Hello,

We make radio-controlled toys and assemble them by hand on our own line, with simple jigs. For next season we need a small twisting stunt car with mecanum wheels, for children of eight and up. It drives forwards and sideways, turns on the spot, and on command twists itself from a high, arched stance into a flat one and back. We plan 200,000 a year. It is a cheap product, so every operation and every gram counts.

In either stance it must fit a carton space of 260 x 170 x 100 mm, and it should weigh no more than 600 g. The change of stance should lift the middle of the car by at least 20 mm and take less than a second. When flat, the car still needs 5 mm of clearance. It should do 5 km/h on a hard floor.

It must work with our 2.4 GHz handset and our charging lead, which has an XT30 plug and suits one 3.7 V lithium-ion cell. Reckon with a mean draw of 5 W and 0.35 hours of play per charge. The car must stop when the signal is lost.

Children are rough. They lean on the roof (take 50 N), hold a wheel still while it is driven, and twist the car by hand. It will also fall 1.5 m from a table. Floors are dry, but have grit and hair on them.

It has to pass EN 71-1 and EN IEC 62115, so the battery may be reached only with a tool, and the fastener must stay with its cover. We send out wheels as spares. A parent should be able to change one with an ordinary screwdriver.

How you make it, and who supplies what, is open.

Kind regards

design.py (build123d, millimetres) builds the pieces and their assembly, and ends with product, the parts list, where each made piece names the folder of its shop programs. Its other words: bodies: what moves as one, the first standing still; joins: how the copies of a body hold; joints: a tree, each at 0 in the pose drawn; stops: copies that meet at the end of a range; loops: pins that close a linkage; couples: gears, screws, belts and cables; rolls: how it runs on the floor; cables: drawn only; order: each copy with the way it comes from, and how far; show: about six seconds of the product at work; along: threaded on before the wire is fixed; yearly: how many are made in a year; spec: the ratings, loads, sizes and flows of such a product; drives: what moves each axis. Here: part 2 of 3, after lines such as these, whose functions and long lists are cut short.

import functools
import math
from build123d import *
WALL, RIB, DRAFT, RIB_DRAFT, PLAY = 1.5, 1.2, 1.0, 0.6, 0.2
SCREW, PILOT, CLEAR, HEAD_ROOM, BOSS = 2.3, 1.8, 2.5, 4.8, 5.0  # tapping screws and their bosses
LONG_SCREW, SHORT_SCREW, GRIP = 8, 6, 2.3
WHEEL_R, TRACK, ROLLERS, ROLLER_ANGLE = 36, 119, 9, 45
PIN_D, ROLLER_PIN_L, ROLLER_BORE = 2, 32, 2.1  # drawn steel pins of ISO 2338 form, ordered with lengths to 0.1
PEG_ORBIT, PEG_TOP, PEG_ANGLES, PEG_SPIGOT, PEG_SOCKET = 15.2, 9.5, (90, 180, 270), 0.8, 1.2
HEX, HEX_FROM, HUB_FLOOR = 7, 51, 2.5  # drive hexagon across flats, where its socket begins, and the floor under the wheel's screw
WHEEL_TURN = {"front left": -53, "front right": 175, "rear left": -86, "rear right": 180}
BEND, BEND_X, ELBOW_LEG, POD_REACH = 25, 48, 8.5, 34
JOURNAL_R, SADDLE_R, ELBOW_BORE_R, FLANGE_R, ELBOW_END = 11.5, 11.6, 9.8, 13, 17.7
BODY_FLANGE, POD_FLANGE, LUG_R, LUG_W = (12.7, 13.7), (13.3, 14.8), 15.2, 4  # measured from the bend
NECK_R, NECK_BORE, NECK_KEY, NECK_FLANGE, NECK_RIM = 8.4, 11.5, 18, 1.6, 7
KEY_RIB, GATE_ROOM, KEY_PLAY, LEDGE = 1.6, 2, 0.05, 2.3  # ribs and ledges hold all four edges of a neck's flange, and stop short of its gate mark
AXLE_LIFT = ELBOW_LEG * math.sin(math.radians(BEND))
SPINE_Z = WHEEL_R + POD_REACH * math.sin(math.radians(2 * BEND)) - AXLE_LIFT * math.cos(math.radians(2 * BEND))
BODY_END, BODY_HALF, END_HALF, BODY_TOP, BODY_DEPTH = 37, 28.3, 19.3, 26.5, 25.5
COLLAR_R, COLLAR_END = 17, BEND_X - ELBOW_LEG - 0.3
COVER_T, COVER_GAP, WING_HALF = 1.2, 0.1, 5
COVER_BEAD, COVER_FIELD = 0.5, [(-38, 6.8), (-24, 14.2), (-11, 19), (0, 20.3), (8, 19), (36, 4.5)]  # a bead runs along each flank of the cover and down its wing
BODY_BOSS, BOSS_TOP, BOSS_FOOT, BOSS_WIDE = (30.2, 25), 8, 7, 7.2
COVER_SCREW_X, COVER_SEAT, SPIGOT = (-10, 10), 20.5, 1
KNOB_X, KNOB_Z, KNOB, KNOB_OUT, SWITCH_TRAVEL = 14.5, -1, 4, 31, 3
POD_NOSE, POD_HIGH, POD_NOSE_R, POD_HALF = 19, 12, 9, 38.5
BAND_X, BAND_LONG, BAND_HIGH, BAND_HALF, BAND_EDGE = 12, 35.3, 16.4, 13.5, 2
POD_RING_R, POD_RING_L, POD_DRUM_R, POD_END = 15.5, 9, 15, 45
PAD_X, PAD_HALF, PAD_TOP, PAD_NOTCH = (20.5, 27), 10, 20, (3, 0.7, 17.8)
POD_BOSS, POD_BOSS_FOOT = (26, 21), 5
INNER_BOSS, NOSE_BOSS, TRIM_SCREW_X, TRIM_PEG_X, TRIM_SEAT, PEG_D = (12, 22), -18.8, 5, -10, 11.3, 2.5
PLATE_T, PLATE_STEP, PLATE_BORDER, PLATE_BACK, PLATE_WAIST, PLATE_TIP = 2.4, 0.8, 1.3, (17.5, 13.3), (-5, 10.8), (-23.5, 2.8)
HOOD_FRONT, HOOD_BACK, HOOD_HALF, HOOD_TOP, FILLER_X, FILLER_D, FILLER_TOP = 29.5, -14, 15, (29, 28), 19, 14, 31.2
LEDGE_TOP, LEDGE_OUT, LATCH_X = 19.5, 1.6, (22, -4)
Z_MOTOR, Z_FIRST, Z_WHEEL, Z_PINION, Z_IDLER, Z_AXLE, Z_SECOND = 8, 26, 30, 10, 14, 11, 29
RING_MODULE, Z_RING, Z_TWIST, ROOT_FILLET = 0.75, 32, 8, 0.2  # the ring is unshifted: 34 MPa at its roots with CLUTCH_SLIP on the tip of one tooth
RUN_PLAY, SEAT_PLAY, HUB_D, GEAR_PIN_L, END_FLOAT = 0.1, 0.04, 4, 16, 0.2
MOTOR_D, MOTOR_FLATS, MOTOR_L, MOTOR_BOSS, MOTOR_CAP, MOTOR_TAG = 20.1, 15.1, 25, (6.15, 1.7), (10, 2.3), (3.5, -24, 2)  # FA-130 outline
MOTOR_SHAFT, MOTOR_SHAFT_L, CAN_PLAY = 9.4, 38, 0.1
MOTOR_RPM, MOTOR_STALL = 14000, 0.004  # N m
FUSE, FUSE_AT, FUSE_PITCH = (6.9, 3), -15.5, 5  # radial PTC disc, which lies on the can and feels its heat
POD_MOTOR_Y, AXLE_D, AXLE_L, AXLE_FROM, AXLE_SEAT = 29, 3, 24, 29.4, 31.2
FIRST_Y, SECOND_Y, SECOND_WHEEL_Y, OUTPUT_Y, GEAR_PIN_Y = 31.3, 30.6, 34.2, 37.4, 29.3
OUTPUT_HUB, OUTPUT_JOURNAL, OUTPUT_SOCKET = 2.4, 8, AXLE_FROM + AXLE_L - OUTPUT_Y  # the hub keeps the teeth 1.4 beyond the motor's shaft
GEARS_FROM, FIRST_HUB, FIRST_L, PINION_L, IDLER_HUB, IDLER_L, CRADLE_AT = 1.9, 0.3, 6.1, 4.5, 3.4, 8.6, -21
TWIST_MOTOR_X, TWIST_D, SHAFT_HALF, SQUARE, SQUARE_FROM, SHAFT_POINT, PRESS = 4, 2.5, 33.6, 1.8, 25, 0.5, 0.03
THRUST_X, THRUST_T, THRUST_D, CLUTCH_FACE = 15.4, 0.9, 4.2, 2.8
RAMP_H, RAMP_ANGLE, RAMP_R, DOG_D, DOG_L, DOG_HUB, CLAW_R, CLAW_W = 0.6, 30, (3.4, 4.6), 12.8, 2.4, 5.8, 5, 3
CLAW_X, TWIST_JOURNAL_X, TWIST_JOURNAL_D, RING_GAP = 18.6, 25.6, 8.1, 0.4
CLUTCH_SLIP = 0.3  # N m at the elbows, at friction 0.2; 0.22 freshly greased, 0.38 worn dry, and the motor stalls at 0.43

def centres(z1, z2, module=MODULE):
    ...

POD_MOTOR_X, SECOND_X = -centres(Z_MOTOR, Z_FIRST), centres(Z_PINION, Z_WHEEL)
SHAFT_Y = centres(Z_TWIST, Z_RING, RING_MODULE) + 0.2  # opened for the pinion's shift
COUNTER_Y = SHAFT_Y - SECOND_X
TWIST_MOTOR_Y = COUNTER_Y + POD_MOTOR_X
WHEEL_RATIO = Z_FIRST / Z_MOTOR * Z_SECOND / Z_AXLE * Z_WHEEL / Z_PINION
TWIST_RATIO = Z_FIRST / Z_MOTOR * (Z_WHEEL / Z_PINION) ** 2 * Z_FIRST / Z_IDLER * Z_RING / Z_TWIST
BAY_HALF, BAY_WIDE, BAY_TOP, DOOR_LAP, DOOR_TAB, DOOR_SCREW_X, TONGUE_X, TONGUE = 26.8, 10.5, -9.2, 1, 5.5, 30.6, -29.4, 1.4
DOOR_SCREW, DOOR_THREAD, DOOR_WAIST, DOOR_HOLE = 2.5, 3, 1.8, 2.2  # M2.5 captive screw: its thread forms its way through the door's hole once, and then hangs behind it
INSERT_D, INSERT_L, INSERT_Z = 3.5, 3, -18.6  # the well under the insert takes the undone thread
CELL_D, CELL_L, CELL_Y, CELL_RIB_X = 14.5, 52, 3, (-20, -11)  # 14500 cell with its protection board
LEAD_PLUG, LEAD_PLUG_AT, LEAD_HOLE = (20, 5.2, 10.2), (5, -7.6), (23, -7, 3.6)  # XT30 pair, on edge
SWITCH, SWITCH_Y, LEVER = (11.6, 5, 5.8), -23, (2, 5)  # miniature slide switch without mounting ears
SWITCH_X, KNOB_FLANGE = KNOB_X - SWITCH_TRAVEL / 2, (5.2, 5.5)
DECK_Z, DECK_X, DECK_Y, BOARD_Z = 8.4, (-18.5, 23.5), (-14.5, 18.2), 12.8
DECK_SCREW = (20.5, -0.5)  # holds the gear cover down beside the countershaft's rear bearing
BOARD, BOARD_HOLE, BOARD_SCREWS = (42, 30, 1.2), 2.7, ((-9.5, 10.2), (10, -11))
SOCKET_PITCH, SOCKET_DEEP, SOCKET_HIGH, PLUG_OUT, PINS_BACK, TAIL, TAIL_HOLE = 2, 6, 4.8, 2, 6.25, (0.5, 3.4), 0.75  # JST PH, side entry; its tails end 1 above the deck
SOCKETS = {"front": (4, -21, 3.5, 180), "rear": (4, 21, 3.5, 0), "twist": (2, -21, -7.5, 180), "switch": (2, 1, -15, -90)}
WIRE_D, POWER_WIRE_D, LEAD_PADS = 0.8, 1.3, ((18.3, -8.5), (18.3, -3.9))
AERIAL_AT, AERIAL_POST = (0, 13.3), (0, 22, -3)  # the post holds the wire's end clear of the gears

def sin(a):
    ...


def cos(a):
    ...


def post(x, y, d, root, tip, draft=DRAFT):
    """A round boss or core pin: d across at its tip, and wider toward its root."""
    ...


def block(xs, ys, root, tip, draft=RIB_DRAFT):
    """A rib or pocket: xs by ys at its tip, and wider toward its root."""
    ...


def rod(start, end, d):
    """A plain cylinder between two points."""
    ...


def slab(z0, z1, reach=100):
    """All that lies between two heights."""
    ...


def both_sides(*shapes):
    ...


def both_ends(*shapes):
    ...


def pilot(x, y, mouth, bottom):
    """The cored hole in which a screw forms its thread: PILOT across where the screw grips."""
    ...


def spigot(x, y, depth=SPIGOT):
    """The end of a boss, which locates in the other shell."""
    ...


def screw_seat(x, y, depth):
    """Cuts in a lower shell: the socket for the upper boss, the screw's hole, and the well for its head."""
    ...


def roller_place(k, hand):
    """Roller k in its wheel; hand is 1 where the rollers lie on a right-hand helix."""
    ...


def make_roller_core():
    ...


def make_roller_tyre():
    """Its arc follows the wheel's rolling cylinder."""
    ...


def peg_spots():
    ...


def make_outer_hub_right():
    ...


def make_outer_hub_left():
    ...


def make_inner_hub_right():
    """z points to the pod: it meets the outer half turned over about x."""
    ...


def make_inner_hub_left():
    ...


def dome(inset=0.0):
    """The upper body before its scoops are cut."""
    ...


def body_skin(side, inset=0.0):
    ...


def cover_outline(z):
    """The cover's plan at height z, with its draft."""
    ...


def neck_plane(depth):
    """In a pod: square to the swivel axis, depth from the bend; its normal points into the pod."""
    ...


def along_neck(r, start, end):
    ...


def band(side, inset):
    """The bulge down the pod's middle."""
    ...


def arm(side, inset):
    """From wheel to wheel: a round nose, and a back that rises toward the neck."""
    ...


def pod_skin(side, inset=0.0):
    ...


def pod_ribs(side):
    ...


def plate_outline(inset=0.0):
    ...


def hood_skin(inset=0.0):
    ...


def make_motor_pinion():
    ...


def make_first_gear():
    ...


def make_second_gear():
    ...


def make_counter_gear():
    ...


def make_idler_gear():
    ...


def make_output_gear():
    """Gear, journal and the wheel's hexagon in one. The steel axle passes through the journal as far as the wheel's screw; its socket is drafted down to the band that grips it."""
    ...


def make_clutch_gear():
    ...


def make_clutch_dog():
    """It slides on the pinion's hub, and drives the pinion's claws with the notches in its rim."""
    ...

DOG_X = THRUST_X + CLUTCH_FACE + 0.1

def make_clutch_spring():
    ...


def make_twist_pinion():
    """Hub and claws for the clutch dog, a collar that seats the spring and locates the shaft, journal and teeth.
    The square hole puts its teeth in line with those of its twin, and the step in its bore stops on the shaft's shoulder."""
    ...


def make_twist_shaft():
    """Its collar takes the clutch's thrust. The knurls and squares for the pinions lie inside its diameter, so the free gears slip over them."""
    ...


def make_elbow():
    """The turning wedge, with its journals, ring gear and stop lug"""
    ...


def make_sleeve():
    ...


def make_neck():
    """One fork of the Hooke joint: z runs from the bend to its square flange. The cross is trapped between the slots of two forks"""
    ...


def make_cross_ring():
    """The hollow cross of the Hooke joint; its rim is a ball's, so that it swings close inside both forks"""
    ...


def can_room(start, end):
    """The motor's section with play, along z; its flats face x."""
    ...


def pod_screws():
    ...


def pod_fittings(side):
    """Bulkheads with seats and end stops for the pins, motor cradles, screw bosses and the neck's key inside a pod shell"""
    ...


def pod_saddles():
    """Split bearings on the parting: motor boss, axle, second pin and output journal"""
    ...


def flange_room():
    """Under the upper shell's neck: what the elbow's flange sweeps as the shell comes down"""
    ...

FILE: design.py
def pod_shell(side):
    far = side * PAD_TOP
    with BuildPart() as shell:
        add(pod_skin(side))
        add(pod_ribs(side))
        nose = HEX_FROM - 1
        add(both_sides(*[rod((x, POD_END - 1, -side * 0.1), (x, end + 1, -side * 0.1), d) & block((-POD_NOSE, POD_NOSE), (0, end), 0, side * d / 2)
                         for x, d, end in ((0, OUTPUT_JOURNAL + 3.4, nose), (SECOND_X, BOSS, POD_END + 2))]))
        gusset = block((-RIB / 2, RIB / 2), (POD_END - 1, nose - 0.5), side * 2, side * (POD_DRUM_R - 1))
        add(both_sides(gusset.split(Plane((0, POD_END, side * (POD_DRUM_R - 2)), z_dir=(0, 3, side * 2)), Keep.BOTTOM)))  # carries the wheel's bearing
        x, y = POD_BOSS
        tip, d = (BOSS_TOP, BOSS) if side > 0 else (-POD_BOSS_FOOT, BOSS_WIDE)
        add(both_sides(post(x, y, d, 0, tip), block((x - 5.5, x), (y - 2, y + 1), 0, tip - side)))
        if side > 0:
            add(block(PAD_X, (-PAD_HALF, PAD_HALF), POD_HIGH, PAD_TOP - 1, 3))
            add(block((PAD_X[0] + 0.7, PAD_X[1] - 0.7), (0.9 - PAD_HALF, PAD_HALF - 0.9), POD_HIGH, PAD_TOP, 3))
            wide, deep, floor = PAD_NOTCH
            add(both_sides(block((sum(PAD_X) / 2 - wide / 2, sum(PAD_X) / 2 + wide / 2), (PAD_HALF - deep, PAD_HALF + 1), PAD_TOP + 1, floor, 3)), mode=Mode.SUBTRACT)
        add(pod_skin(side, WALL), mode=Mode.SUBTRACT)
        if side > 0:
            add([flange_room(), block((PAD_X[0] + WALL, PAD_X[1] - WALL), (WALL - PAD_HALF, PAD_HALF - WALL), 1, PAD_TOP - 0.5 - WALL)], mode=Mode.SUBTRACT)
        add(pod_fittings(side))
        add([*pod_saddles(), along_neck(SADDLE_R, 0, ELBOW_END)], mode=Mode.SUBTRACT)
    return shell.part


def trim_holes():
    """The well and the peg hole by which plate or hood is fixed"""
    return [post(TRIM_SCREW_X, 0, BOSS + PLAY, PAD_TOP, TRIM_SEAT), post(TRIM_SCREW_X, 0, CLEAR, PAD_TOP, 0, 0), post(TRIM_PEG_X, 0, PEG_D + 0.1, PAD_TOP, POD_HIGH - 2.5)]


def make_upper_pod_shell():
    with BuildPart() as shell:
        add(pod_shell(1))
        add([spigot(x, y) for x, y in pod_screws()])
        depths = [SHORT_SCREW - GRIP + 0.8, *[BOSS_TOP - WALL] * 2, *[POD_HIGH - 1] * 2]
        add([pilot(x, y, -1.2, depth) for (x, y), depth in zip(pod_screws(), depths)], mode=Mode.SUBTRACT)
        add(trim_holes(), mode=Mode.SUBTRACT)
    return shell.part


def make_lower_pod_shell():
    with BuildPart() as shell:
        add(pod_shell(-1))
        for x, y in pod_screws():
            add(screw_seat(x, y, PAD_TOP), mode=Mode.SUBTRACT)
    return shell.part


def trim_posts(top):
    return [post(TRIM_SCREW_X, 0, BOSS, top, TRIM_SEAT, RIB_DRAFT), post(TRIM_PEG_X, 0, PEG_D, top, POD_HIGH - 1.5, RIB_DRAFT)]


def pod_back():
    """What plate and hood lie on."""
    return [band(1, -COVER_GAP), arm(1, -COVER_GAP)]


def plate_layer(inset, thick):
    with BuildPart() as layer:
        extrude(plate_outline(inset), amount=PAD_TOP + 1, dir=(0, 0, 1), taper=DRAFT)
        add(band(1, -thick), mode=Mode.INTERSECT)
    return layer.part


def make_front_plate():
    with BuildPart() as plate:
        add([plate_layer(0, PLATE_T - PLATE_STEP), plate_layer(PLATE_BORDER, PLATE_T)])
        add(slab(-1, 2), mode=Mode.SUBTRACT)
        add(pod_back(), mode=Mode.SUBTRACT)
        add([p & band(1, -PLATE_T / 2) for p in trim_posts(PAD_TOP)])
        add(pilot(TRIM_SCREW_X, 0, TRIM_SEAT - 0.2, BAND_HIGH + 0.3), mode=Mode.SUBTRACT)
    return plate.part


def make_rear_hood():
    """A dry cover in one piece with its filler plug."""
    with BuildPart() as hood:
        add(hood_skin())
        edge = HOOD_HALF - 0.8 + LEDGE_OUT
        add(block((HOOD_BACK + 2, HOOD_FRONT - 2), (-edge, edge), 0, LEDGE_TOP, DRAFT))
        for x in LATCH_X:
            add(both_sides(block((x - 2, x + 2), (HOOD_HALF - 0.6, edge + 2), LEDGE_TOP + 1, LEDGE_TOP - 2.5)), mode=Mode.SUBTRACT)
        add(post(FILLER_X, 0, FILLER_D - 6, FILLER_TOP + 1, FILLER_TOP - 0.4), mode=Mode.SUBTRACT)
        add([hood_skin(WALL), *pod_back()], mode=Mode.SUBTRACT)
        add([p & hood_skin(WALL / 2) for p in trim_posts(FILLER_TOP)])
        add(pilot(TRIM_SCREW_X, 0, TRIM_SEAT - 0.2, HOOD_TOP[1] - 3), mode=Mode.SUBTRACT)
    return hood.part


# ---------------------------------------------------------------- body
def body_screws():
    return [(a * BODY_BOSS[0], b * BODY_BOSS[1]) for a in (-1, 1) for b in (-1, 1)]


def collars(side):
    return rod((-BEND_X, 0, -side * 0.3), (BEND_X, 0, -side * 0.3), 2 * COLLAR_R) & block((0.2 - COLLAR_END, COLLAR_END - 0.2), (-BODY_HALF, BODY_HALF), 0, side * COLLAR_R)


NECK_BACK = BEND_X - ELBOW_END - PLAY - NECK_FLANGE - 0.2


def spine_fittings(side):
    """At each end: the ribs and ledges that hold the neck and the twist shaft, and the stop for the elbow's lug"""
    far, key = side * (BODY_TOP + 1), NECK_KEY / 2 + KEY_PLAY
    return both_ends(*both_sides(block((NECK_BACK - RIB, NECK_BACK - 0.1), (key - 1.5, BODY_HALF), far, 0),
                                 block((NECK_BACK - 1, NECK_BACK + NECK_FLANGE - 0.2), (key + 0.1, key + KEY_RIB), far, side * GATE_ROOM),
                                 block((NECK_BACK - 0.9, NECK_BACK + NECK_FLANGE - 0.2), (key - LEDGE, key + 1), far, side * key)),
                     block((BEND_X - BODY_FLANGE[1] - 0.1, BODY_END), (LUG_W / 2 + 0.03, LUG_W / 2 + 2), far, side * (FLANGE_R + 0.3)))


def pinion_room():
    """Eases the wall beside a twist pinion's teeth"""
    return rod((NECK_BACK + 0.5, SHAFT_Y, 0), (BEND_X - BODY_FLANGE[1], SHAFT_Y, 0), TWIST_JOURNAL_D + 0.5)


def knob_slot(side):
    half = (KNOB + SWITCH_TRAVEL) / 2 + PLAY
    return block((SWITCH_X - half, SWITCH_X + half), (SWITCH_Y - 0.5, -KNOB_OUT), -side, KNOB_Z + side * (KNOB / 2 + PLAY), 3)


def body_shell(side, fittings):
    x, y = BODY_BOSS
    tip, d, web = (BOSS_TOP, BOSS, 1.5) if side > 0 else (-BOSS_FOOT, BOSS_WIDE, 2.2)
    with BuildPart() as shell:
        add([body_skin(side), collars(side)])
        add(both_ends(*both_sides(post(x, y, d, 0, tip), block((x - web, x + web), (END_HALF, y), 0, tip - side))))
        add(body_skin(side, WALL), mode=Mode.SUBTRACT)
        add(Part() + [*spine_fittings(side), *fittings] & body_skin(side, WALL / 2))
        add([rod((-BEND_X, 0, 0), (1 - BODY_END + WALL, 0, 0), 2 * SADDLE_R), rod((BEND_X, 0, 0), (BODY_END - WALL - 1, 0, 0), 2 * SADDLE_R)], mode=Mode.SUBTRACT)
        add([*both_ends(rod((TWIST_JOURNAL_X, SHAFT_Y, 0), (NECK_BACK + 1, SHAFT_Y, 0), TWIST_JOURNAL_D + RUN_PLAY), pinion_room()), knob_slot(side)], mode=Mode.SUBTRACT)
    return shell.part


def cover_wells():
    return [cut for x in COVER_SCREW_X for cut in (post(x, 0, BOSS + PLAY, BODY_TOP + 1, COVER_SEAT), post(x, 0, CLEAR, BODY_TOP, 0, 0))]


def make_upper_body_shell():
    wells = [post(x, 0, BOSS + 2 * RIB + PLAY, BODY_TOP, COVER_SEAT - RIB) for x in COVER_SCREW_X]
    finger = block((SWITCH_X - RIB / 2, SWITCH_X + RIB / 2), (SWITCH_Y + 1.5, -BODY_HALF), BODY_TOP, KNOB_Z + SWITCH[2] / 2 + 0.1)  # keeps the switch down
    with BuildPart() as shell:
        add(body_shell(1, [*wells, finger]))
        add([spigot(x, y) for x, y in body_screws()])
        add([pilot(x, y, -1.2, BOSS_TOP - WALL) for x, y in body_screws()], mode=Mode.SUBTRACT)
        add(cover_wells(), mode=Mode.SUBTRACT)
    return shell.part


def twist_ribs(root, tip):
    """Bulkhead, motor cradle and pin bearing of the twist gearing, for the lower shell and for the gear cover"""
    face, pin_end = TWIST_MOTOR_X + 0.2, TWIST_MOTOR_X + GEAR_PIN_L + END_FLOAT
    cradle_x = TWIST_MOTOR_X + CRADLE_AT
    with BuildPart() as ribs:
        add(block((face, face + RIB), (TWIST_MOTOR_Y - 5, DECK_Y[1] - 0.3), root, tip))
        add(block((cradle_x, cradle_x + RIB), (DECK_Y[0] - 1.5 if root < 0 else DECK_Y[0] + 0.3, TWIST_MOTOR_Y + MOTOR_D / 2 + 1.5), root, tip))
        add(block((TWIST_MOTOR_X + GEARS_FROM + 2 * FIRST_L + 0.4, pin_end + 1), (COUNTER_Y - 2, COUNTER_Y + 2), root, tip))
        add([rod((face - 1, TWIST_MOTOR_Y, 0), (face + 2, TWIST_MOTOR_Y, 0), MOTOR_BOSS[0] + SEAT_PLAY), rod((face - 1, COUNTER_Y, 0), (pin_end, COUNTER_Y, 0), PIN_D + SEAT_PLAY),
             rod((face - 1, SHAFT_Y, 0), (face + 2, SHAFT_Y, 0), TWIST_D + 0.3), twist_place(TWIST_MOTOR_Y, 90) * can_room(cradle_x - 1, cradle_x + 3)], mode=Mode.SUBTRACT)
    return ribs.part


def twist_place(y, turn=0.0, x=0.0):
    """An axis of the twist gearing in the body: z runs to the rear."""
    return Plane((x, y, 0), x_dir=(0, 1, 0), z_dir=(1, 0, 0)).location * Rot(0, 0, turn)


def battery_cuts():
    """From below: the bay with two ribs that steady the cell, the door's rebate, its tongue's notch and its screw tab's step"""
    floor = -BODY_DEPTH
    ribs = [block((x - RIB / 2, x + RIB / 2), (-BAY_WIDE - 1, CELL_Y - CELL_D / 2 - PLAY), BAY_TOP + 1, floor + WALL + CELL_D / 2 - 0.5) for x in CELL_RIB_X]
    return [block((-BAY_HALF, BAY_HALF), (-BAY_WIDE, BAY_WIDE), floor - 1, BAY_TOP).cut(*ribs),
            block((-BAY_HALF - 0.3, BAY_HALF + DOOR_LAP + TONGUE + 0.6), (-BAY_WIDE - DOOR_LAP, BAY_WIDE + DOOR_LAP), floor - 1, floor + WALL),
            block((TONGUE_X, 1 - BAY_HALF), (-DOOR_TAB - PLAY, DOOR_TAB + PLAY), floor - 1, floor + WALL + RIB + 0.3, 3),
            block((BAY_HALF - 1, BODY_END + 1), (-DOOR_TAB - PLAY, DOOR_TAB + PLAY), floor - 1, floor + WALL + 2)]


def insert_hole():
    """The seat of the door screw's insert, and the well under it"""
    return [post(DOOR_SCREW_X, 0, INSERT_D - PRESS, INSERT_Z - 1, -FLANGE_R, 0), post(DOOR_SCREW_X, 0, INSERT_D + 0.4, -BODY_DEPTH, INSERT_Z)]


def make_lower_body_shell():
    floor, roof = -BODY_DEPTH, BAY_TOP + RIB
    cap_x = TWIST_MOTOR_X - MOTOR_L - MOTOR_CAP[1] - 0.2
    inside = [block((-NECK_BACK, NECK_BACK), (-BAY_WIDE - RIB, BAY_WIDE + RIB), floor, roof),  # all
              block((-BAY_HALF - 1, BAY_HALF + DOOR_LAP + TONGUE + 2), (-BAY_WIDE - DOOR_LAP - WALL, BAY_WIDE + DOOR_LAP + WALL), floor, floor + 2 * WALL),
              block((BAY_HALF, BODY_END), (-DOOR_TAB - 1.7, DOOR_TAB + 1.7), floor, floor + 2 * WALL + 2),
              post(DOOR_SCREW_X, 0, 2 * INSERT_D, floor, INSERT_Z + INSERT_L),
              post(*AERIAL_POST[:2], PILOT + 2, floor, AERIAL_POST[2], RIB_DRAFT),
              twist_ribs(floor, 0), block((cap_x - RIB, cap_x), (TWIST_MOTOR_Y - 3, TWIST_MOTOR_Y + 3), roof - 1, -1.5),
              block((DECK_SCREW[0] - RIB, DECK_SCREW[0]), (DECK_SCREW[1], COUNTER_Y - 1.5), roof - 1, 0)]  # ties the gear cover's post to the pin bearing
    for way in (1, -1):
        end = SWITCH_X + way * SWITCH[0] / 2
        inside.append(block((end - way * 1, end + way * (RIB + 0.1)), (SWITCH_Y + SWITCH[1] + RIB + 0.1, -BODY_HALF), floor, 0))
    with BuildPart() as shell:
        add(body_shell(-1, inside))
        add([post(x, y, BOSS, floor + 1, BOARD_Z - RIB, RIB_DRAFT) for x, y in BOARD_SCREWS])
        add([pilot(x, y, BOARD_Z - 1, roof + 3) for x, y in BOARD_SCREWS], mode=Mode.SUBTRACT)
        add(post(*DECK_SCREW, BOSS, roof - 1, DECK_Z, RIB_DRAFT))
        add(pilot(*DECK_SCREW, DECK_Z + 0.2, roof + 3), mode=Mode.SUBTRACT)
        add(block((SWITCH_X - SWITCH[0] / 2 - 0.05, SWITCH_X + SWITCH[0] / 2 + 0.05), (SWITCH_Y - 0.05, SWITCH_Y + SWITCH[1] + 0.05), 1, KNOB_Z - SWITCH[2] / 2), mode=Mode.SUBTRACT)
        add(battery_cuts(), mode=Mode.SUBTRACT)
        add([*insert_hole(), post(*LEAD_HOLE, roof + 1, BAY_TOP - 1), pilot(*AERIAL_POST[:2], AERIAL_POST[2] + 0.1, AERIAL_POST[2] - 5.4)], mode=Mode.SUBTRACT)
        for x, y in body_screws():
            add(screw_seat(x, y, BOSS_FOOT + 1), mode=Mode.SUBTRACT)
    return shell.part


def cover_field():
    """The roof between the cover's two beads."""
    with BuildPart() as field:
        with BuildSketch(Plane.XY.offset(BODY_TOP + 3)):
            with BuildLine():
                Spline(*COVER_FIELD)
                mirror(about=Plane.XZ)
                for x, y in (COVER_FIELD[0], COVER_FIELD[-1]):
                    Line((x, y), (x, -y))
            make_face()
        extrude(amount=-BODY_TOP / 2)
        add(dome(-COVER_T - COVER_GAP), mode=Mode.SUBTRACT)
    return field.part


def make_top_cover():
    with BuildPart() as cover:
        loft([cover_outline(0), cover_outline(BODY_TOP + 2)], ruled=True)
        add(dome(-COVER_T - COVER_GAP - COVER_BEAD), mode=Mode.INTERSECT)
        add(cover_field(), mode=Mode.SUBTRACT)
        add(dome(-COVER_GAP), mode=Mode.SUBTRACT)
        add([post(x, 0, BOSS, BODY_TOP + 1, COVER_SEAT, RIB_DRAFT) & dome(-COVER_T / 2) for x in COVER_SCREW_X])
        add([pilot(x, 0, COVER_SEAT - 0.2, COVER_SEAT + SHORT_SCREW - RIB + 0.5) for x in COVER_SCREW_X], mode=Mode.SUBTRACT)
    return cover.part


def make_gear_cover():
    """The upper half of the twist gear case; the board stands on its two caps, and a screw of its own shuts the pin bearing"""
    with BuildPart() as cover:
        with BuildSketch(Plane.XY.offset(DECK_Z)):
            with Locations((sum(DECK_X) / 2, sum(DECK_Y) / 2)):
                RectangleRounded(DECK_X[1] - DECK_X[0], DECK_Y[1] - DECK_Y[0], 2)
        extrude(amount=RIB)
        add(twist_ribs(DECK_Z + 0.5, 0.1))
        add([post(x, y, BOSS + 2 * RIB, DECK_Z, BOARD_Z) for x, y in BOARD_SCREWS])
        for x, y in BOARD_SCREWS:
            add([post(x, y, BOSS + 0.15, DECK_Z - 1, BOARD_Z - RIB), post(x, y, CLEAR, 0, BOARD_Z, 0)], mode=Mode.SUBTRACT)
        add(post(*DECK_SCREW, CLEAR, DECK_Z - 1, BOARD_Z, 0), mode=Mode.SUBTRACT)
    return cover.part


def make_battery_door():
    """The tongue slides in over the floor, and one captive screw holds the tab"""
    floor, end = -BODY_DEPTH, BAY_HALF + DOOR_LAP
    with BuildPart() as door:
        with BuildSketch(Plane.XY.offset(floor)):
            with Locations(((end - BAY_HALF) / 2, 0)):
                RectangleRounded(end + BAY_HALF, 2 * (BAY_WIDE + DOOR_LAP - PLAY), 1)
        extrude(amount=WALL)
        with BuildSketch(Plane.XZ):
            tip, over, tab = TONGUE_X - TONGUE, floor + WALL + 0.1, DOOR_SCREW_X + 3
            Polygon((1 - BAY_HALF, floor), (1 - BAY_HALF, floor + WALL), (TONGUE_X + WALL, floor + WALL), (TONGUE_X + WALL - 0.05, over + RIB), (tip, over + RIB), (tip, over), (TONGUE_X, over), (TONGUE_X + 0.05, floor), align=None)
            Polygon((end - WALL, floor), (end, floor), (end + 0.05, floor + 2), (tab, floor + 2), (tab, floor + 2 + WALL), (end - WALL + 0.1, floor + 2 + WALL), align=None)
        extrude(amount=DOOR_TAB, both=True)
        add(post(DOOR_SCREW_X, 0, DOOR_HOLE, floor, 0, 0), mode=Mode.SUBTRACT)
    return door.part


def make_switch_knob():
    """z points outward, from the switch's face. Its flange is trapped behind the body's wall."""
    length, half = KNOB_OUT + SWITCH_Y, KNOB / 2 - 0.1
    with BuildPart() as knob:
        add(block((-half, half), (-half, half), 0.5, length))
        chamfer(knob.faces().sort_by(Axis.Z)[-1].edges(), 0.3)
        with BuildSketch(Plane.XY.offset(PLAY)):
            RectangleRounded(*KNOB_FLANGE, 0.5)
        extrude(amount=1)
        socket = LEVER[0] / 2 - 0.02
        add(block((-socket, socket), (-socket, socket), 0, LEVER[1], 0.2), mode=Mode.SUBTRACT)
    return knob.part


def socket_tails(poles):
    return [(-PINS_BACK, (pole - (poles - 1) / 2) * SOCKET_PITCH, 0) for pole in range(poles)]


def make_main_board():
    """The bare board"""
    with BuildPart() as board:
        with BuildSketch():
            RectangleRounded(BOARD[0], BOARD[1], 1.5)
            with Locations(*BOARD_SCREWS):
                Circle(BOARD_HOLE / 2, mode=Mode.SUBTRACT)
            with Locations(*[Pos(x, y) * Rot(0, 0, turn) * Pos(tail) for poles, x, y, turn in SOCKETS.values() for tail in socket_tails(poles)]):
                Circle(TAIL_HOLE / 2, mode=Mode.SUBTRACT)
        extrude(amount=BOARD[2])
    return board.part


# ---------------------------------------------------------------- bought parts
def make_screw(length):
    """Pan-head tapping screw with a cross recess."""
    with BuildPart() as screw:
        with BuildSketch(Plane.XZ):
            Polygon((0, -length), (0.25, -length), (SCREW / 2, 1.8 - length), (SCREW / 2, 0), (2.2, 0), (2.2, 1.1), (1.45, 1.9), (0, 1.9), align=None)
        revolve(axis=Axis.Z)
        with BuildSketch(Plane.XY.offset(1.9)):
            Rectangle(2.2, 0.5)
            Rectangle(0.5, 2.2)
        extrude(amount=-1, mode=Mode.SUBTRACT)
    return screw.part


def make_door_screw():
    """Captive pan-head screw: a waist between head and thread."""
    tip, waist, r = -LONG_SCREW, DOOR_THREAD - LONG_SCREW, DOOR_SCREW / 2
    with BuildPart() as screw:
        with BuildSketch(Plane.XZ):
            Polygon((0, tip), (r - 0.25, tip), (r, tip + 0.25), (r, waist), (DOOR_WAIST / 2, waist), (DOOR_WAIST / 2, 0), (r * 2, 0), (r * 2, 1.1), (1.6, 1.9), (0, 1.9), align=None)
        revolve(axis=Axis.Z)
        with BuildSketch(Plane.XY.offset(1.9)):
            Rectangle(2.4, 0.5)
            Rectangle(0.5, 2.4)
        extrude(amount=-1, mode=Mode.SUBTRACT)
    return screw.part


def make_insert():
    with BuildPart() as insert:
        with BuildSketch():
            Circle(INSERT_D / 2)
            Circle(DOOR_SCREW / 2, mode=Mode.SUBTRACT)
        extrude(amount=-INSERT_L)
    return insert.part


def make_pin(length, d=PIN_D):
    with BuildPart() as pin:
        Cylinder(d / 2, length, align=(Align.CENTER, Align.CENTER, Align.MIN))
        chamfer(pin.edges().filter_by(GeomType.CIRCLE), 0.2)
    return pin.part


ARMATURE = (13, -17, -6)


def make_motor():
    """The shaft leaves along z; flats and solder tags face x."""
    with BuildPart() as can:
        with BuildSketch():
            Circle(MOTOR_D / 2)
            Rectangle(MOTOR_FLATS, MOTOR_D + 1, mode=Mode.INTERSECT)
        extrude(amount=-MOTOR_L)
        add([post(0, 0, MOTOR_BOSS[0], 0, MOTOR_BOSS[1], 0), post(0, 0, MOTOR_CAP[0], -MOTOR_L, -MOTOR_L - MOTOR_CAP[1], 0)])
        with Locations(*[(MOTOR_FLATS / 2, way * MOTOR_TAG[0], MOTOR_TAG[1]) for way in (1, -1)]):
            Box(2 * MOTOR_TAG[2], 1.6, 0.4)
        add([post(0, 0, PIN_D + 0.04, MOTOR_SHAFT - MOTOR_SHAFT_L, MOTOR_SHAFT, 0), post(0, 0, ARMATURE[0] + 0.6, ARMATURE[1] - 0.1, ARMATURE[2] + 0.1, 0)], mode=Mode.SUBTRACT)
    return can.part


def make_rotor():
    with BuildPart() as rotor:
        add([post(0, 0, PIN_D, MOTOR_SHAFT - MOTOR_SHAFT_L, MOTOR_SHAFT, 0), post(0, 0, *ARMATURE, 0)])
    return rotor.part


FUSE_LEAD_X, FUSE_FREE = MOTOR_FLATS / 2 + MOTOR_TAG[2] - 0.25, (MOTOR_TAG[0] - FUSE_PITCH, MOTOR_TAG[1] + 1.5)


def make_motor_fuse():
    """In its motor's frame: one lead ends on a tag, and the other takes the wire"""
    middle = MOTOR_TAG[0] - FUSE_PITCH / 2
    with BuildPart() as fuse:
        add(rod((MOTOR_FLATS / 2, middle, FUSE_AT), (MOTOR_FLATS / 2 + FUSE[1], middle, FUSE_AT), FUSE[0]))
        fillet(fuse.edges().filter_by(GeomType.CIRCLE), 0.8)
        add([rod((FUSE_LEAD_X, y, FUSE_AT), (FUSE_LEAD_X, y, z), 0.5) for y, z in ((MOTOR_TAG[0], MOTOR_TAG[1] + 0.2), FUSE_FREE)])
    return fuse.part


def make_cell():
    with BuildPart() as cell:
        Cylinder(CELL_D / 2, CELL_L, rotation=(0, 90, 0))
        fillet(cell.edges().filter_by(GeomType.CIRCLE), 0.8)
    return cell.part


def make_lead_plug():
    """The cell's plug and the socket on the board's lead, as one mated pair"""
    with BuildPart() as plug:
        Box(*LEAD_PLUG)
        chamfer(plug.edges().filter_by(Axis.X), 0.5)
    return plug.part


def make_switch():
    """z points outward, from its face; the lever travels along x."""
    with BuildPart() as case:
        Box(SWITCH[0], SWITCH[2], SWITCH[1], align=(Align.CENTER, Align.CENTER, Align.MAX))
        with Locations((0, 0, -SWITCH[1])), GridLocations(3, 0, 3, 1):
            Box(0.5, 1, 2.5, align=(Align.CENTER, Align.CENTER, Align.MAX))
        Box(LEVER[0] + SWITCH_TRAVEL, LEVER[0] + 0.1, 2, mode=Mode.SUBTRACT)
        with Locations((0, 0, -2)):
            Box(SWITCH_TRAVEL + 6.2, 4.1, 2.5, mode=Mode.SUBTRACT)
    return case.part


def make_switch_lever():
    with BuildPart() as lever:
        with Locations((0, 0, -1)):
            Box(LEVER[0], LEVER[0], LEVER[1] + 1, align=(Align.CENTER, Align.CENTER, Align.MIN))
        with Locations((0, 0, -2)):
            Box(6, 4, 2.4)
    return lever.part


def socket_room(poles, play):
    half = (poles - 1) * SOCKET_PITCH / 2 + 1.35 + play
    return Solid.make_box(SOCKET_DEEP - 1 + PLUG_OUT, 2 * half, SOCKET_HIGH - 1.2 + 2 * play, Plane((1 - SOCKET_DEEP, -half, 0.6 - play)))


def make_socket(poles):
    """Its mouth is at x = 0 and opens toward +x."""
    with BuildPart() as socket:
        Box(SOCKET_DEEP, (poles - 1) * SOCKET_PITCH + 3.9, SOCKET_HIGH, align=(Align.MAX, Align.CENTER, Align.MIN))
        with Locations(*socket_tails(poles)):
            Box(TAIL[0], TAIL[0], TAIL[1], align=(Align.CENTER, Align.CENTER, Align.MAX))
            with Locations((-TAIL[0] / 2, 0, 0)):
                Box(2 * TAIL[0], TAIL[0], SOCKET_HIGH / 2, align=(Align.MIN, Align.CENTER, Align.MIN))
        add(socket_room(poles, 0), mode=Mode.SUBTRACT)
    return socket.part


def make_plug(poles):
    with BuildPart() as plug:
        add(socket_room(poles, 0.015))
        with Locations((PLUG_OUT, 0, 0.3)):
            Box(0.8, (poles - 1) * SOCKET_PITCH + 3.8, SOCKET_HIGH - 0.3, align=(Align.MAX, Align.CENTER, Align.MIN))
    return plug.part


# ---------------------------------------------------------------- where everything stands
BODY = Pos(0, 0, SPINE_Z)
BENDS = {"front": BODY * Pos(-BEND_X, 0, 0), "rear": BODY * Rot(0, 0, 180) * Pos(-BEND_X, 0, 0)}
PODS = {end: bend * Rot(0, -2 * BEND, 0) * Pos(-POD_REACH, 0, AXLE_LIFT) for end, bend in BENDS.items()}
SWIVEL = (-cos(BEND), 0, -sin(BEND))
CORNERS = list(WHEEL_TURN)
END = {c: c.split()[0] for c in CORNERS}
HAND = {c: 1 if c in ("front left", "rear right") else -1 for c in CORNERS}  # like hands lie on the diagonals: diagonal against diagonal drives sideways
OUTWARD = {c: -HAND[c] for c in CORNERS}


def meshed(turn, count, mate, toward):
    """The turn of a gear with mate teeth that lies at the angle toward from a gear of count teeth."""
    return toward + 180 + 180 / mate - (turn - toward) * count / mate


def pod_place(corner, x, out, turn=0.0):
    """On one of a pod's gear axes: z points to that corner's wheel."""
    return PODS[END[corner]] * Plane((x, OUTWARD[corner] * out, 0), x_dir=(1, 0, 0), z_dir=(0, OUTWARD[corner], 0)).location * Rot(0, 0, turn)


SECOND_TURN = {c: meshed(WHEEL_TURN[c], Z_WHEEL, Z_PINION, 0) for c in CORNERS}
FIRST_TURN = {c: meshed(SECOND_TURN[c], Z_SECOND, Z_AXLE, 180) for c in CORNERS}
WHEELS = {c: pod_place(c, 0, TRACK / 2, WHEEL_TURN[c]) for c in CORNERS}
ROLLER_PLACES = {(c, k): WHEELS[c] * roller_place(k, HAND[c]) for c in CORNERS for k in range(ROLLERS)}

SHAFT_TURN = meshed(0, Z_RING, Z_TWIST, 0)
LAST_TURN = meshed(SHAFT_TURN, Z_WHEEL, Z_PINION, 180)
IDLER_TURN = meshed(LAST_TURN, Z_FIRST, Z_IDLER, 0)
COUNTER_TURN = meshed(IDLER_TURN, Z_WHEEL, Z_PINION, 180)
TWIST_FROM = TWIST_MOTOR_X + GEARS_FROM - 0.1
on_shaft = lambda x, turn=SHAFT_TURN: BODY * twist_place(SHAFT_Y, turn, x)

MOTORS = [*(pod_place(c, POD_MOTOR_X, POD_MOTOR_Y) for c in CORNERS), BODY * twist_place(TWIST_MOTOR_Y, 90, TWIST_MOTOR_X)]
PINION_TURNS = [*(meshed(FIRST_TURN[c], Z_FIRST, Z_MOTOR, 180) for c in CORNERS), meshed(COUNTER_TURN, Z_FIRST, Z_MOTOR, 180) - 90]
SWITCH_PLACE = BODY * Plane((SWITCH_X, SWITCH_Y, KNOB_Z), x_dir=(1, 0, 0), z_dir=(0, -1, 0)).location
SOCKET_PLACES = {name: BODY * Pos(x, y, BOARD_Z + BOARD[2]) * Rot(0, 0, turn) for name, (_, x, y, turn) in SOCKETS.items()}
CELL_Z, LEAD_PLUG_Z = WALL - BODY_DEPTH + CELL_D / 2, WALL - BODY_DEPTH + LEAD_PLUG[2] / 2
FROM_BELOW = Rot(180, 0, 0)

if __name__ == "__main__":
    core, tyre, roller_pin, gear_pin = make_roller_core(), make_roller_tyre(), make_pin(ROLLER_PIN_L), make_pin(GEAR_PIN_L)
    long_screw, short_screw = make_screw(LONG_SCREW), make_screw(SHORT_SCREW)
    outer_left, inner_left = make_outer_hub_left(), make_inner_hub_left()
    upper_pod, lower_pod = make_upper_pod_shell(), make_lower_pod_shell()
    elbow, sleeve, neck, cross = make_elbow(), make_sleeve(), make_neck(), make_cross_ring()
    motor, rotor, pinion, twist_pinion = make_motor(), make_rotor(), make_motor_pinion(), make_twist_pinion()
    first, second, output, counter = make_first_gear(), make_second_gear(), make_output_gear(), make_counter_gear()
    axle_pin, motor_fuse = make_pin(AXLE_L, AXLE_D), make_motor_fuse()
    sockets, plugs = {n: make_socket(n) for n in (2, 4)}, {n: make_plug(n) for n in (2, 4)}
    assembly = Compound(children=[
        BODY * make_lower_body_shell(),  # Lower body shell-1
        BODY * make_upper_body_shell(),  # Upper body shell-1
        BODY * make_top_cover(),  # Top cover-1
        BODY * make_gear_cover(),  # Gear cover-1
        BODY * Pos(*DECK_SCREW, DECK_Z + RIB) * long_screw,  # Gear cover screw-1
        BODY * make_battery_door(),  # Battery door-1

        *[BODY * Pos(x, y, -GRIP) * FROM_BELOW * long_screw for x, y in body_screws()],  # Body screw
        *[BODY * Pos(x, 0, COVER_SEAT - RIB) * FROM_BELOW * short_screw for x in COVER_SCREW_X],  # Cover screw
        BODY * Pos(DOOR_SCREW_X, 0, 2 - BODY_DEPTH) * FROM_BELOW * make_door_screw(),  # Door screw-1
        BODY * Pos(DOOR_SCREW_X, 0, INSERT_Z) * FROM_BELOW * make_insert(),  # Door insert-1
        BODY * Pos(0, 0, BOARD_Z) * make_main_board(),  # Main board-1
        *[BODY * Pos(x, y, BOARD_Z + BOARD[2]) * long_screw for x, y in BOARD_SCREWS],  # Board screw
        *[SOCKET_PLACES[n] * sockets[4] for n in SOCKETS if SOCKETS[n][0] == 4],  # Four-way socket
        *[SOCKET_PLACES[n] * sockets[2] for n in SOCKETS if SOCKETS[n][0] == 2],  # Two-way socket
        *[SOCKET_PLACES[n] * plugs[4] for n in SOCKETS if SOCKETS[n][0] == 4],  # Four-way plug
        *[SOCKET_PLACES[n] * plugs[2] for n in SOCKETS if SOCKETS[n][0] == 2],  # Two-way plug
        BODY * Pos(0, CELL_Y, CELL_Z) * make_cell(),  # Battery-1
        BODY * Pos(*LEAD_PLUG_AT, LEAD_PLUG_Z) * make_lead_plug(),  # Battery connector-1
        SWITCH_PLACE * make_switch(),  # Power switch-1
        SWITCH_PLACE * Pos(SWITCH_TRAVEL / 2, 0, 0) * make_switch_lever(),  # Switch lever-1
        SWITCH_PLACE * Pos(SWITCH_TRAVEL / 2, 0, 0) * make_switch_knob(),  # Switch knob-1
        *[place * motor for place in MOTORS],  # Motor
        *[place * rotor for place in MOTORS],  # Motor rotor
        *[place * motor_fuse for place in MOTORS[:4]],  # Motor fuse
        *[place * Pos(0, 0, GEARS_FROM) * Rot(0, 0, turn) * pinion for place, turn in zip(MOTORS, PINION_TURNS)],  # Motor pinion
        *[pod_place(c, 0, FIRST_Y, FIRST_TURN[c]) * first for c in CORNERS],  # First gear
        BODY * twist_place(COUNTER_Y, COUNTER_TURN, TWIST_FROM) * counter,  # Counter gear-1
        BODY * twist_place(COUNTER_Y, LAST_TURN, TWIST_FROM + FIRST_L + 0.1) * counter,  # Counter gear-2
        *[pod_place(c, SECOND_X, SECOND_Y, SECOND_TURN[c]) * second for c in CORNERS],  # Second gear
        *[pod_place(c, 0, OUTPUT_Y, WHEEL_TURN[c]) * output for c in CORNERS],  # Output gear
        *[pod_place(c, 0, AXLE_FROM) * axle_pin for c in CORNERS],  # Axle pin
        *[pod_place(c, SECOND_X, GEAR_PIN_Y) * gear_pin for c in CORNERS],  # Gear pin
        BODY * twist_place(COUNTER_Y, 0, TWIST_MOTOR_X + 0.1) * gear_pin,  # Gear pin-5
        on_shaft(0) * make_twist_shaft(),  # Twist shaft-1
        on_shaft(TWIST_FROM, IDLER_TURN) * make_idler_gear(),  # Idler gear-1
        on_shaft(THRUST_X) * make_clutch_gear(),  # Clutch gear-1
        on_shaft(DOG_X) * make_clutch_dog(),  # Clutch dog-1
        on_shaft(DOG_X + DOG_L) * make_clutch_spring(),  # Clutch spring-1
        on_shaft(-CLAW_X) * Rot(180, 0, 0) * twist_pinion,  # Twist pinion-1
        on_shaft(CLAW_X) * twist_pinion,  # Twist pinion-2
        *[bend * elbow for bend in BENDS.values()],  # Elbow
        *[bend * sleeve for bend in BENDS.values()],  # Sleeve
        *[bend * Plane.YZ.location * Rot(0, 0, 90) * neck for bend in BENDS.values()],  # Neck
        *[bend * Plane((0, 0, 0), x_dir=(0, 1, 0), z_dir=SWIVEL).location * neck for bend in BENDS.values()],  # Neck
        *[bend * Plane.YZ.location * cross for bend in BENDS.values()],  # Cross ring
        *[pod * lower_pod for pod in PODS.values()],  # Lower pod shell
        *[pod * upper_pod for pod in PODS.values()],  # Upper pod shell
        PODS["front"] * make_front_plate(),  # Front plate-1
        PODS["rear"] * make_rear_hood(),  # Rear hood-1
        *[pod * Pos(x, y, -GRIP) * FROM_BELOW * long_screw for pod in PODS.values() for x, y in pod_screws()[1:]],  # Pod screw
        *[pod * Pos(NOSE_BOSS, 0, -GRIP) * FROM_BELOW * short_screw for pod in PODS.values()],  # Nose screw
        *[pod * Pos(TRIM_SCREW_X, 0, TRIM_SEAT - RIB) * FROM_BELOW * short_screw for pod in PODS.values()],  # Trim screw
        *[WHEELS[c] * make_outer_hub_right() for c in CORNERS if HAND[c] > 0],  # Right-hand outer hub
        *[WHEELS[c] * FROM_BELOW * make_inner_hub_right() for c in CORNERS if HAND[c] > 0],  # Right-hand inner hub
        *[WHEELS[c] * outer_left for c in CORNERS if HAND[c] < 0],  # Left-hand outer hub
        *[WHEELS[c] * FROM_BELOW * inner_left for c in CORNERS if HAND[c] < 0],  # Left-hand inner hub
        *[WHEELS[c] * Pos(x, HAND[c] * y, -WALL - PEG_SOCKET) * FROM_BELOW * long_screw for c in CORNERS for x, y in peg_spots()],  # Hub screw
        *[WHEELS[c] * Pos(0, 0, HUB_FLOOR) * long_screw for c in CORNERS],  # Wheel screw
        *[place * Pos(0, 0, -ROLLER_PIN_L / 2) * roller_pin for place in ROLLER_PLACES.values()],  # Roller pin
        *[place * core for place in ROLLER_PLACES.values()],  # Roller core
        *[place * tyre for place in ROLLER_PLACES.values()],  # Roller tyre
    ])


# ---------------------------------------------------------------- the product
def at(place, *point):
    return [round(v, 4) for v in (place * Pos(*(point or (0, 0, 0)))).position]


def way(place, *direction):
    return [round(v, 6) for v in ((place * Pos(*direction)).position - place.position).normalized()]


def copies(piece, first, count):
    return [f"{piece}-{first + k}" for k in range(count)]


def hinge(name, on, place, axis, **more):
    return {"name": name, "type": "hinge", "on": on, "moves": name, "at": at(place), "axis": axis, **more}


def gearing(follower, driver, ratio, wheel, pinion):
    return {"follows": follower, "drive": driver, "ratio": -ratio, "between": [wheel, pinion]}


def put(what, direction=None, travel=30, **more):
    return {"put": [what] if isinstance(what, str) else what, **({"from": direction, "travel": travel} if direction else {}), **more}


def rolled_in(what, motor_place, away, up):
    """A shaft whose gear is set against a motor's pinion, and rolled down round it into its saddles."""
    away, up = Vector(away), Vector(up)
    pitch_point = motor_place.position + away * centres(Z_MOTOR, 0)
    return put(what, turn={"at": at(Pos(pitch_point)), "axis": list(away.cross(up)), "angle": 20}, path=[list(away * 1.2 + up * 0.7), list(up * 30)])


def group(name, *steps):
    return {"group": name, "steps": list(steps)}


X, Y, Z, BACK, DOWN = [1, 0, 0], [0, 1, 0], [0, 0, 1], [-1, 0, 0], [0, 0, -1]
bodies = {"body": ["Lower body shell-1"]}
joints, loops, couples, joins, drives, cables, order, rolling = [], [], [], [], [], [], [], []

for k, place in enumerate(MOTORS, 1):
    joins.append([f"Motor pinion-{k}", f"Motor rotor-{k}", "press"])  # on the shaft's knurl, which is drawn plain
    steps = [put([f"Motor-{k}", f"Motor rotor-{k}"]), put(f"Motor pinion-{k}", way(place, 0, 0, 1), 10)]
    if k <= len(CORNERS):  # the twist motor has the clutch instead
        joins.append([f"Motor fuse-{k}", f"Motor-{k}", "solder"])
        steps.append(put(f"Motor fuse-{k}", way(place, 1, 0, 0), 10))
    order.append(group(f"motor {k}", *steps))

for e, end in enumerate(PODS, 1):
    bend, pod, trim = BENDS[end], PODS[end], ("Front plate-1", "Rear hood-1")[e - 1]
    swivel, up, down = way(bend, *SWIVEL), way(pod, 0, 0, 1), way(pod, 0, 0, -1)
    screws = [*copies("Pod screw", 4 * e - 3, 4), f"Nose screw-{e}"]
    bodies[f"{end} twist"] = [f"Elbow-{e}", f"Sleeve-{e}"]
    bodies[f"{end} cross"] = [f"Cross ring-{e}"]
    bodies[f"{end} pod"] = [f"Lower pod shell-{e}", f"Upper pod shell-{e}", trim, f"Neck-{e + 2}", f"Trim screw-{e}", *screws, *[name for piece in ("Motor", "Motor fuse", "Gear pin") for name in copies(piece, 2 * e - 1, 2)]]
    # The elbow sets where the pod points; the Hooke joint inside it keeps the pod from turning with it.
    joints += [hinge(f"{end} twist", "body", bend, X, range=[0, 180]), hinge(f"{end} cross", "body", bend, Z), hinge(f"{end} pod", f"{end} cross", bend, Y)]
    loops.append({"between": [f"{end} twist", f"{end} pod"], "at": at(bend, *(JOURNAL_R * v for v in SWIVEL)), "axis": swivel})
    joins.append([f"Sleeve-{e}", f"Elbow-{e}", "press"])
    order.append(group(f"{end} fork", put(f"Neck-{e}"), put(f"Cross ring-{e}", way(bend, -1, 0, 0), 10)))
    order.append(group(f"{end} spine", put(f"Elbow-{e}"), put(f"Sleeve-{e}", swivel), put(f"@{end} fork", way(bend, 1, 0, 0)), put(f"Neck-{e + 2}", swivel)))
    order.append(group(f"{end} lid", put(f"Upper pod shell-{e}"), put(trim, up), put(f"Trim screw-{e}", down)))
    trains = []
    for n in (2 * e - 1, 2 * e):  # each shaft is laid into its saddles by itself, and its free gears roll into mesh
        inward = way(WHEELS[CORNERS[n - 1]], 0, 0, -1)
        order.append(group(f"axle {n}", put(f"Output gear-{n}"), put(f"Axle pin-{n}", inward, 20), put(f"First gear-{n}", inward, 15)))
        order.append(group(f"layshaft {n}", put(f"Second gear-{n}"), put(f"Gear pin-{n}", inward, 20)))
        trains += [put(f"@motor {n}", up), rolled_in(f"@axle {n}", MOTORS[n - 1], way(pod, 1, 0, 0), up), put(f"@layshaft {n}", up)]
    order.append(group(f"{end} pod", put(f"Lower pod shell-{e}"), *trains, put(f"@{end} spine", way(bend, -sin(BEND), 0, cos(BEND))), put(f"@{end} lid", up, 40), put(screws, down)))

for n, c in enumerate(CORNERS, 1):
    pod, wheel, hand = f"{END[c]} pod", f"{c} wheel", "Right-hand" if HAND[c] > 0 else "Left-hand"
    outer, inner = (f"{hand} {half} hub-{(n + 1) // 2}" for half in ("outer", "inner"))
    first_roller, out = ROLLERS * (n - 1) + 1, way(WHEELS[c], 0, 0, 1)
    joins.append([f"Axle pin-{n}", f"Output gear-{n}", "press"])
    bodies[wheel] = [inner, outer, f"Output gear-{n}", f"Axle pin-{n}", f"Wheel screw-{n}", *copies("Hub screw", 3 * n - 2, 3), *copies("Roller pin", first_roller, ROLLERS)]
    bodies.update({f"{c} second gear": [f"Second gear-{n}"], f"{c} first gear": [f"First gear-{n}"], f"{c} rotor": [f"Motor rotor-{n}", f"Motor pinion-{n}"]})
    joints += [hinge(wheel, pod, pod_place(c, 0, POD_END), Y), hinge(f"{c} second gear", pod, pod_place(c, SECOND_X, OUTPUT_Y), Y),
               hinge(f"{c} first gear", pod, pod_place(c, 0, POD_MOTOR_Y + PINION_L), Y), hinge(f"{c} rotor", pod, MOTORS[n - 1], Y)]
    couples += [gearing(f"{c} second gear", wheel, Z_WHEEL / Z_PINION, f"Second gear-{n}", f"Output gear-{n}"),
                gearing(f"{c} first gear", f"{c} second gear", Z_SECOND / Z_AXLE, f"First gear-{n}", f"Second gear-{n}"),
                gearing(f"{c} rotor", f"{c} first gear", Z_FIRST / Z_MOTOR, f"Motor pinion-{n}", f"First gear-{n}")]
    drives.append({"joint": wheel, "by": [f"Motor-{n}", f"Motor rotor-{n}"], "rated": 0.03, "peak": round(0.7 * MOTOR_STALL * WHEEL_RATIO, 2), "speed": round(6 * MOTOR_RPM / WHEEL_RATIO)})
    rolling.append([wheel, *copies("Roller tyre", first_roller, ROLLERS)])
    rollers = []
    for k in range(ROLLERS):
        r, place = first_roller + k, ROLLER_PLACES[c, k]
        bodies[f"roller {r}"] = [f"Roller core-{r}", f"Roller tyre-{r}"]
        joints.append(hinge(f"roller {r}", wheel, place, way(place, 0, 0, 1)))
        joins.append([f"Roller tyre-{r}", f"Roller core-{r}", "overmould"])
        # The tyre is moulded over the core, not pushed on
        order.append(group(f"roller {r}", put(f"Roller core-{r}"), put(f"Roller tyre-{r}", way(place, 0, 0, 1)), put(f"Roller pin-{r}", way(place, 0, 0, 1), 35)))
        rollers.append(put(f"@roller {r}", way(place, 0, 0, 1), 35))
    order.append(group(wheel, put(inner), *rollers, put(outer, out), put(copies("Hub screw", 3 * n - 2, 3), way(WHEELS[c], 0, 0, -1))))

# The clutch gear turns with its shaft as one body; past CLUTCH_SLIP it lifts the dog and runs on
bodies.update({"twist shaft": ["Twist shaft-1", "Twist pinion-1", "Twist pinion-2", "Clutch gear-1", "Clutch dog-1", "Clutch spring-1"],
               "last twist gear": ["Counter gear-2"], "idler": ["Idler gear-1"], "first twist gear": ["Counter gear-1"], "twist rotor": ["Motor rotor-5", "Motor pinion-5"],
               "power slide": ["Switch lever-1", "Switch knob-1"]})
joints += [hinge("twist shaft", "body", on_shaft(0), X), hinge("idler", "body", on_shaft(TWIST_FROM + IDLER_L / 2), X), hinge("twist rotor", "body", MOTORS[4], X),
           hinge("first twist gear", "body", BODY * twist_place(COUNTER_Y, 0, TWIST_FROM + FIRST_L / 2), X),
           hinge("last twist gear", "body", BODY * twist_place(COUNTER_Y, 0, TWIST_FROM + 1.5 * FIRST_L), X),
           {**hinge("power slide", "body", SWITCH_PLACE, X, range=[-SWITCH_TRAVEL, 0]), "type": "slide", "holds_by": ["Switch lever-1", "Power switch-1"]}]
couples += [gearing("twist shaft", "front twist", Z_RING / Z_TWIST, "Twist pinion-1", "Elbow-1"),
            gearing("rear twist", "twist shaft", Z_TWIST / Z_RING, "Elbow-2", "Twist pinion-2"),
            gearing("last twist gear", "twist shaft", Z_WHEEL / Z_PINION, "Counter gear-2", "Clutch gear-1"),
            gearing("idler", "last twist gear", Z_FIRST / Z_IDLER, "Idler gear-1", "Counter gear-2"),
            gearing("first twist gear", "idler", Z_WHEEL / Z_PINION, "Counter gear-1", "Idler gear-1"),
            gearing("twist rotor", "first twist gear", Z_FIRST / Z_MOTOR, "Motor pinion-5", "Counter gear-1")]
drives.append({"joint": "front twist", "by": ["Motor-5", "Motor rotor-5"], "rated": 0.15, "peak": CLUTCH_SLIP, "speed": round(6 * MOTOR_RPM / TWIST_RATIO)})
SOCKET_COPIES = [*copies("Four-way socket", 1, 2), *copies("Two-way socket", 1, 2)]
PLUG_COPIES = [name.replace("socket", "plug") for name in SOCKET_COPIES]
# The plugs are held by their contacts and detent bumps, and pull out again
joins += [["Twist pinion-1", "Twist shaft-1", "press"], ["Twist pinion-2", "Twist shaft-1", "press"], ["Switch knob-1", "Switch lever-1", "press"],
          ["Door insert-1", "Lower body shell-1", "press"],  # heat-set
          *[[s, "Main board-1", "solder"] for s in SOCKET_COPIES], *[[p, s, "press"] for p, s in zip(PLUG_COPIES, SOCKET_COPIES)]]
order += [
    group("twist shaft", put("Twist shaft-1"), put("Clutch gear-1", X, 20), put("Clutch dog-1", X, 20), put("Clutch spring-1", X, 20), put("Twist pinion-2", X, 20),
          put("Idler gear-1", BACK, 50), put("Twist pinion-1", BACK, 20)),
    group("countershaft", put("Gear pin-5"), put("Counter gear-1", BACK, 15), put("Counter gear-2", X, 15)),
    group("switch", put(["Power switch-1", "Switch lever-1"]), put("Switch knob-1", [0, -1, 0], 10)),
    group("board", put("Main board-1"), put(SOCKET_COPIES, Z, 10)),
    group("body lid", put("Upper body shell-1"), put("Top cover-1", Z), put(copies("Cover screw", 1, 2), DOWN)),
    put("Lower body shell-1"), put("Door insert-1", DOWN), put("@motor 5", Z), rolled_in("@countershaft", MOTORS[4], Y, Z),
    put("@front pod", Z, 80), put("@rear pod", Z, 80), put("@twist shaft", Z), put("@switch", Z),  # with both lugs upright, the shaft times the elbows as it goes in
    put("Gear cover-1", Z), put("Gear cover screw-1", Z), put("@board", Z), put(copies("Board screw", 1, 2), Z),
    *[put(plug, way(place, 1, 0, 0), SOCKET_DEEP) for plug, place in zip(PLUG_COPIES, SOCKET_PLACES.values())],
    put("@body lid", Z, 40), put(copies("Body screw", 1, 4), DOWN),
    *[step for n, c in enumerate(CORNERS, 1) for step in (put(f"@{c} wheel", way(WHEELS[c], 0, 0, 1)), put(f"Wheel screw-{n}", way(WHEELS[c], 0, 0, 1)))],
    put("Battery-1", DOWN), put("Battery connector-1", DOWN), put("Battery door-1", path=[[TONGUE + 0.4, 0, 0], [0, 0, -10]]), put("Door screw-1", DOWN)]


def stop(body, place, point, direction):
    return [body, at(place, *point), way(place, *direction)]


def wire(colour, *stops, d=WIRE_D):
    cables.append({"d": d, "finish": f"{colour} plastic", "through": list(stops)})


def plug_end(name, pole):
    return stop("body", SOCKET_PLACES[name], (PLUG_OUT, (pole - (SOCKETS[name][0] - 1) / 2) * SOCKET_PITCH, SOCKET_HIGH / 2), (1, 0, 0))


def tag(body, motor_place, side, direction):
    return stop(body, motor_place, (MOTOR_FLATS / 2 + MOTOR_TAG[2] - 0.3, side * MOTOR_TAG[0], MOTOR_TAG[1]), direction)


# Supply rails and leads
#   BAT    3.7 V 500 mAh cell (7.5 A), whose protection board cuts off at 7 A: XT30 in the bay (15 A), 22 AWG pair (7 A), soldered at J1
#   VM     BAT through transistor Q1 (35 A, 7 milliohms), which the power switch turns on (28 AWG pair, socket J2); feeds five 1.8 A bridges
#          A motor takes 0.65 A at its rated load and 1.8 A stalled; all five stalled on a full cell take 5.9 A, which the whole path bears
#          The controller ramps each start and reversal, and eases off when it reads VM under 2.9 V
#   +2V5   regulator U3 from VM, 30 mA: controller U1 and radio U2 with its wire aerial; it holds while VM stays over 2.6 V
#   Front motors 1, 2   bridges U4, U5, socket J3 (2 A a pole), four 28 AWG wires through the front necks and cross ring
#   Rear motors 3, 4    bridges U6, U7, socket J4 (2 A a pole), four 28 AWG wires through the rear necks and cross ring
#          Each has a PTC fuse in one lead, which lies on its can: with a jammed wheel it trips before the can reaches 60 C
#   Twist motor 5       bridge U8, socket J5, two 28 AWG wires; a timed pulse runs it against the stops, where the clutch slips
#   No brakes, encoders or stop button: the bridges short the motors when the radio falls silent, and the switch cuts VM
# The motor wires go through the spine by their bare ends, and are then soldered. The battery lead goes up through the bay's roof
# by its bare ends too, and a knot above the roof takes the pull; the knot is not drawn
for e, end in enumerate(PODS):
    bend, pod, name = BENDS[end], PODS[end], f"{end} pod"
    for pole in range(4):
        y = (1.5 - pole) * (WIRE_D + 0.2)
        n = next(i for i in (2 * e, 2 * e + 1) if OUTWARD[CORNERS[i]] * y > 0)
        side, socket_y = 1 if pole % 2 else -1, SOCKETS[end][2] * (1 - 2 * e)
        mouth, bundle = neck_plane(ELBOW_END).origin, (math.copysign(0.5, y), 0.5 * side)
        far_end = tag(name, MOTORS[n], side, (-1, 0, 0)) if side < 0 else stop(name, MOTORS[n], (FUSE_LEAD_X, *FUSE_FREE), (-1, 0, 0))
        wire(("red", "black", "blue", "white")[pole], plug_end(end, pole), stop("body", bend, (BEND_X - 26, 1.5 * y + socket_y * 0.7, 9), (0, 0, -1)),
             stop("body", bend, (ELBOW_END - 2, y, 0.5), (-1, 0, 0)), stop(f"{end} cross", bend, (0, *bundle), (-1, 0, -0.2)),
             stop(name, pod, (mouth.X + 2, y, mouth.Z - 1), (-1, 0, 0.35)), far_end)
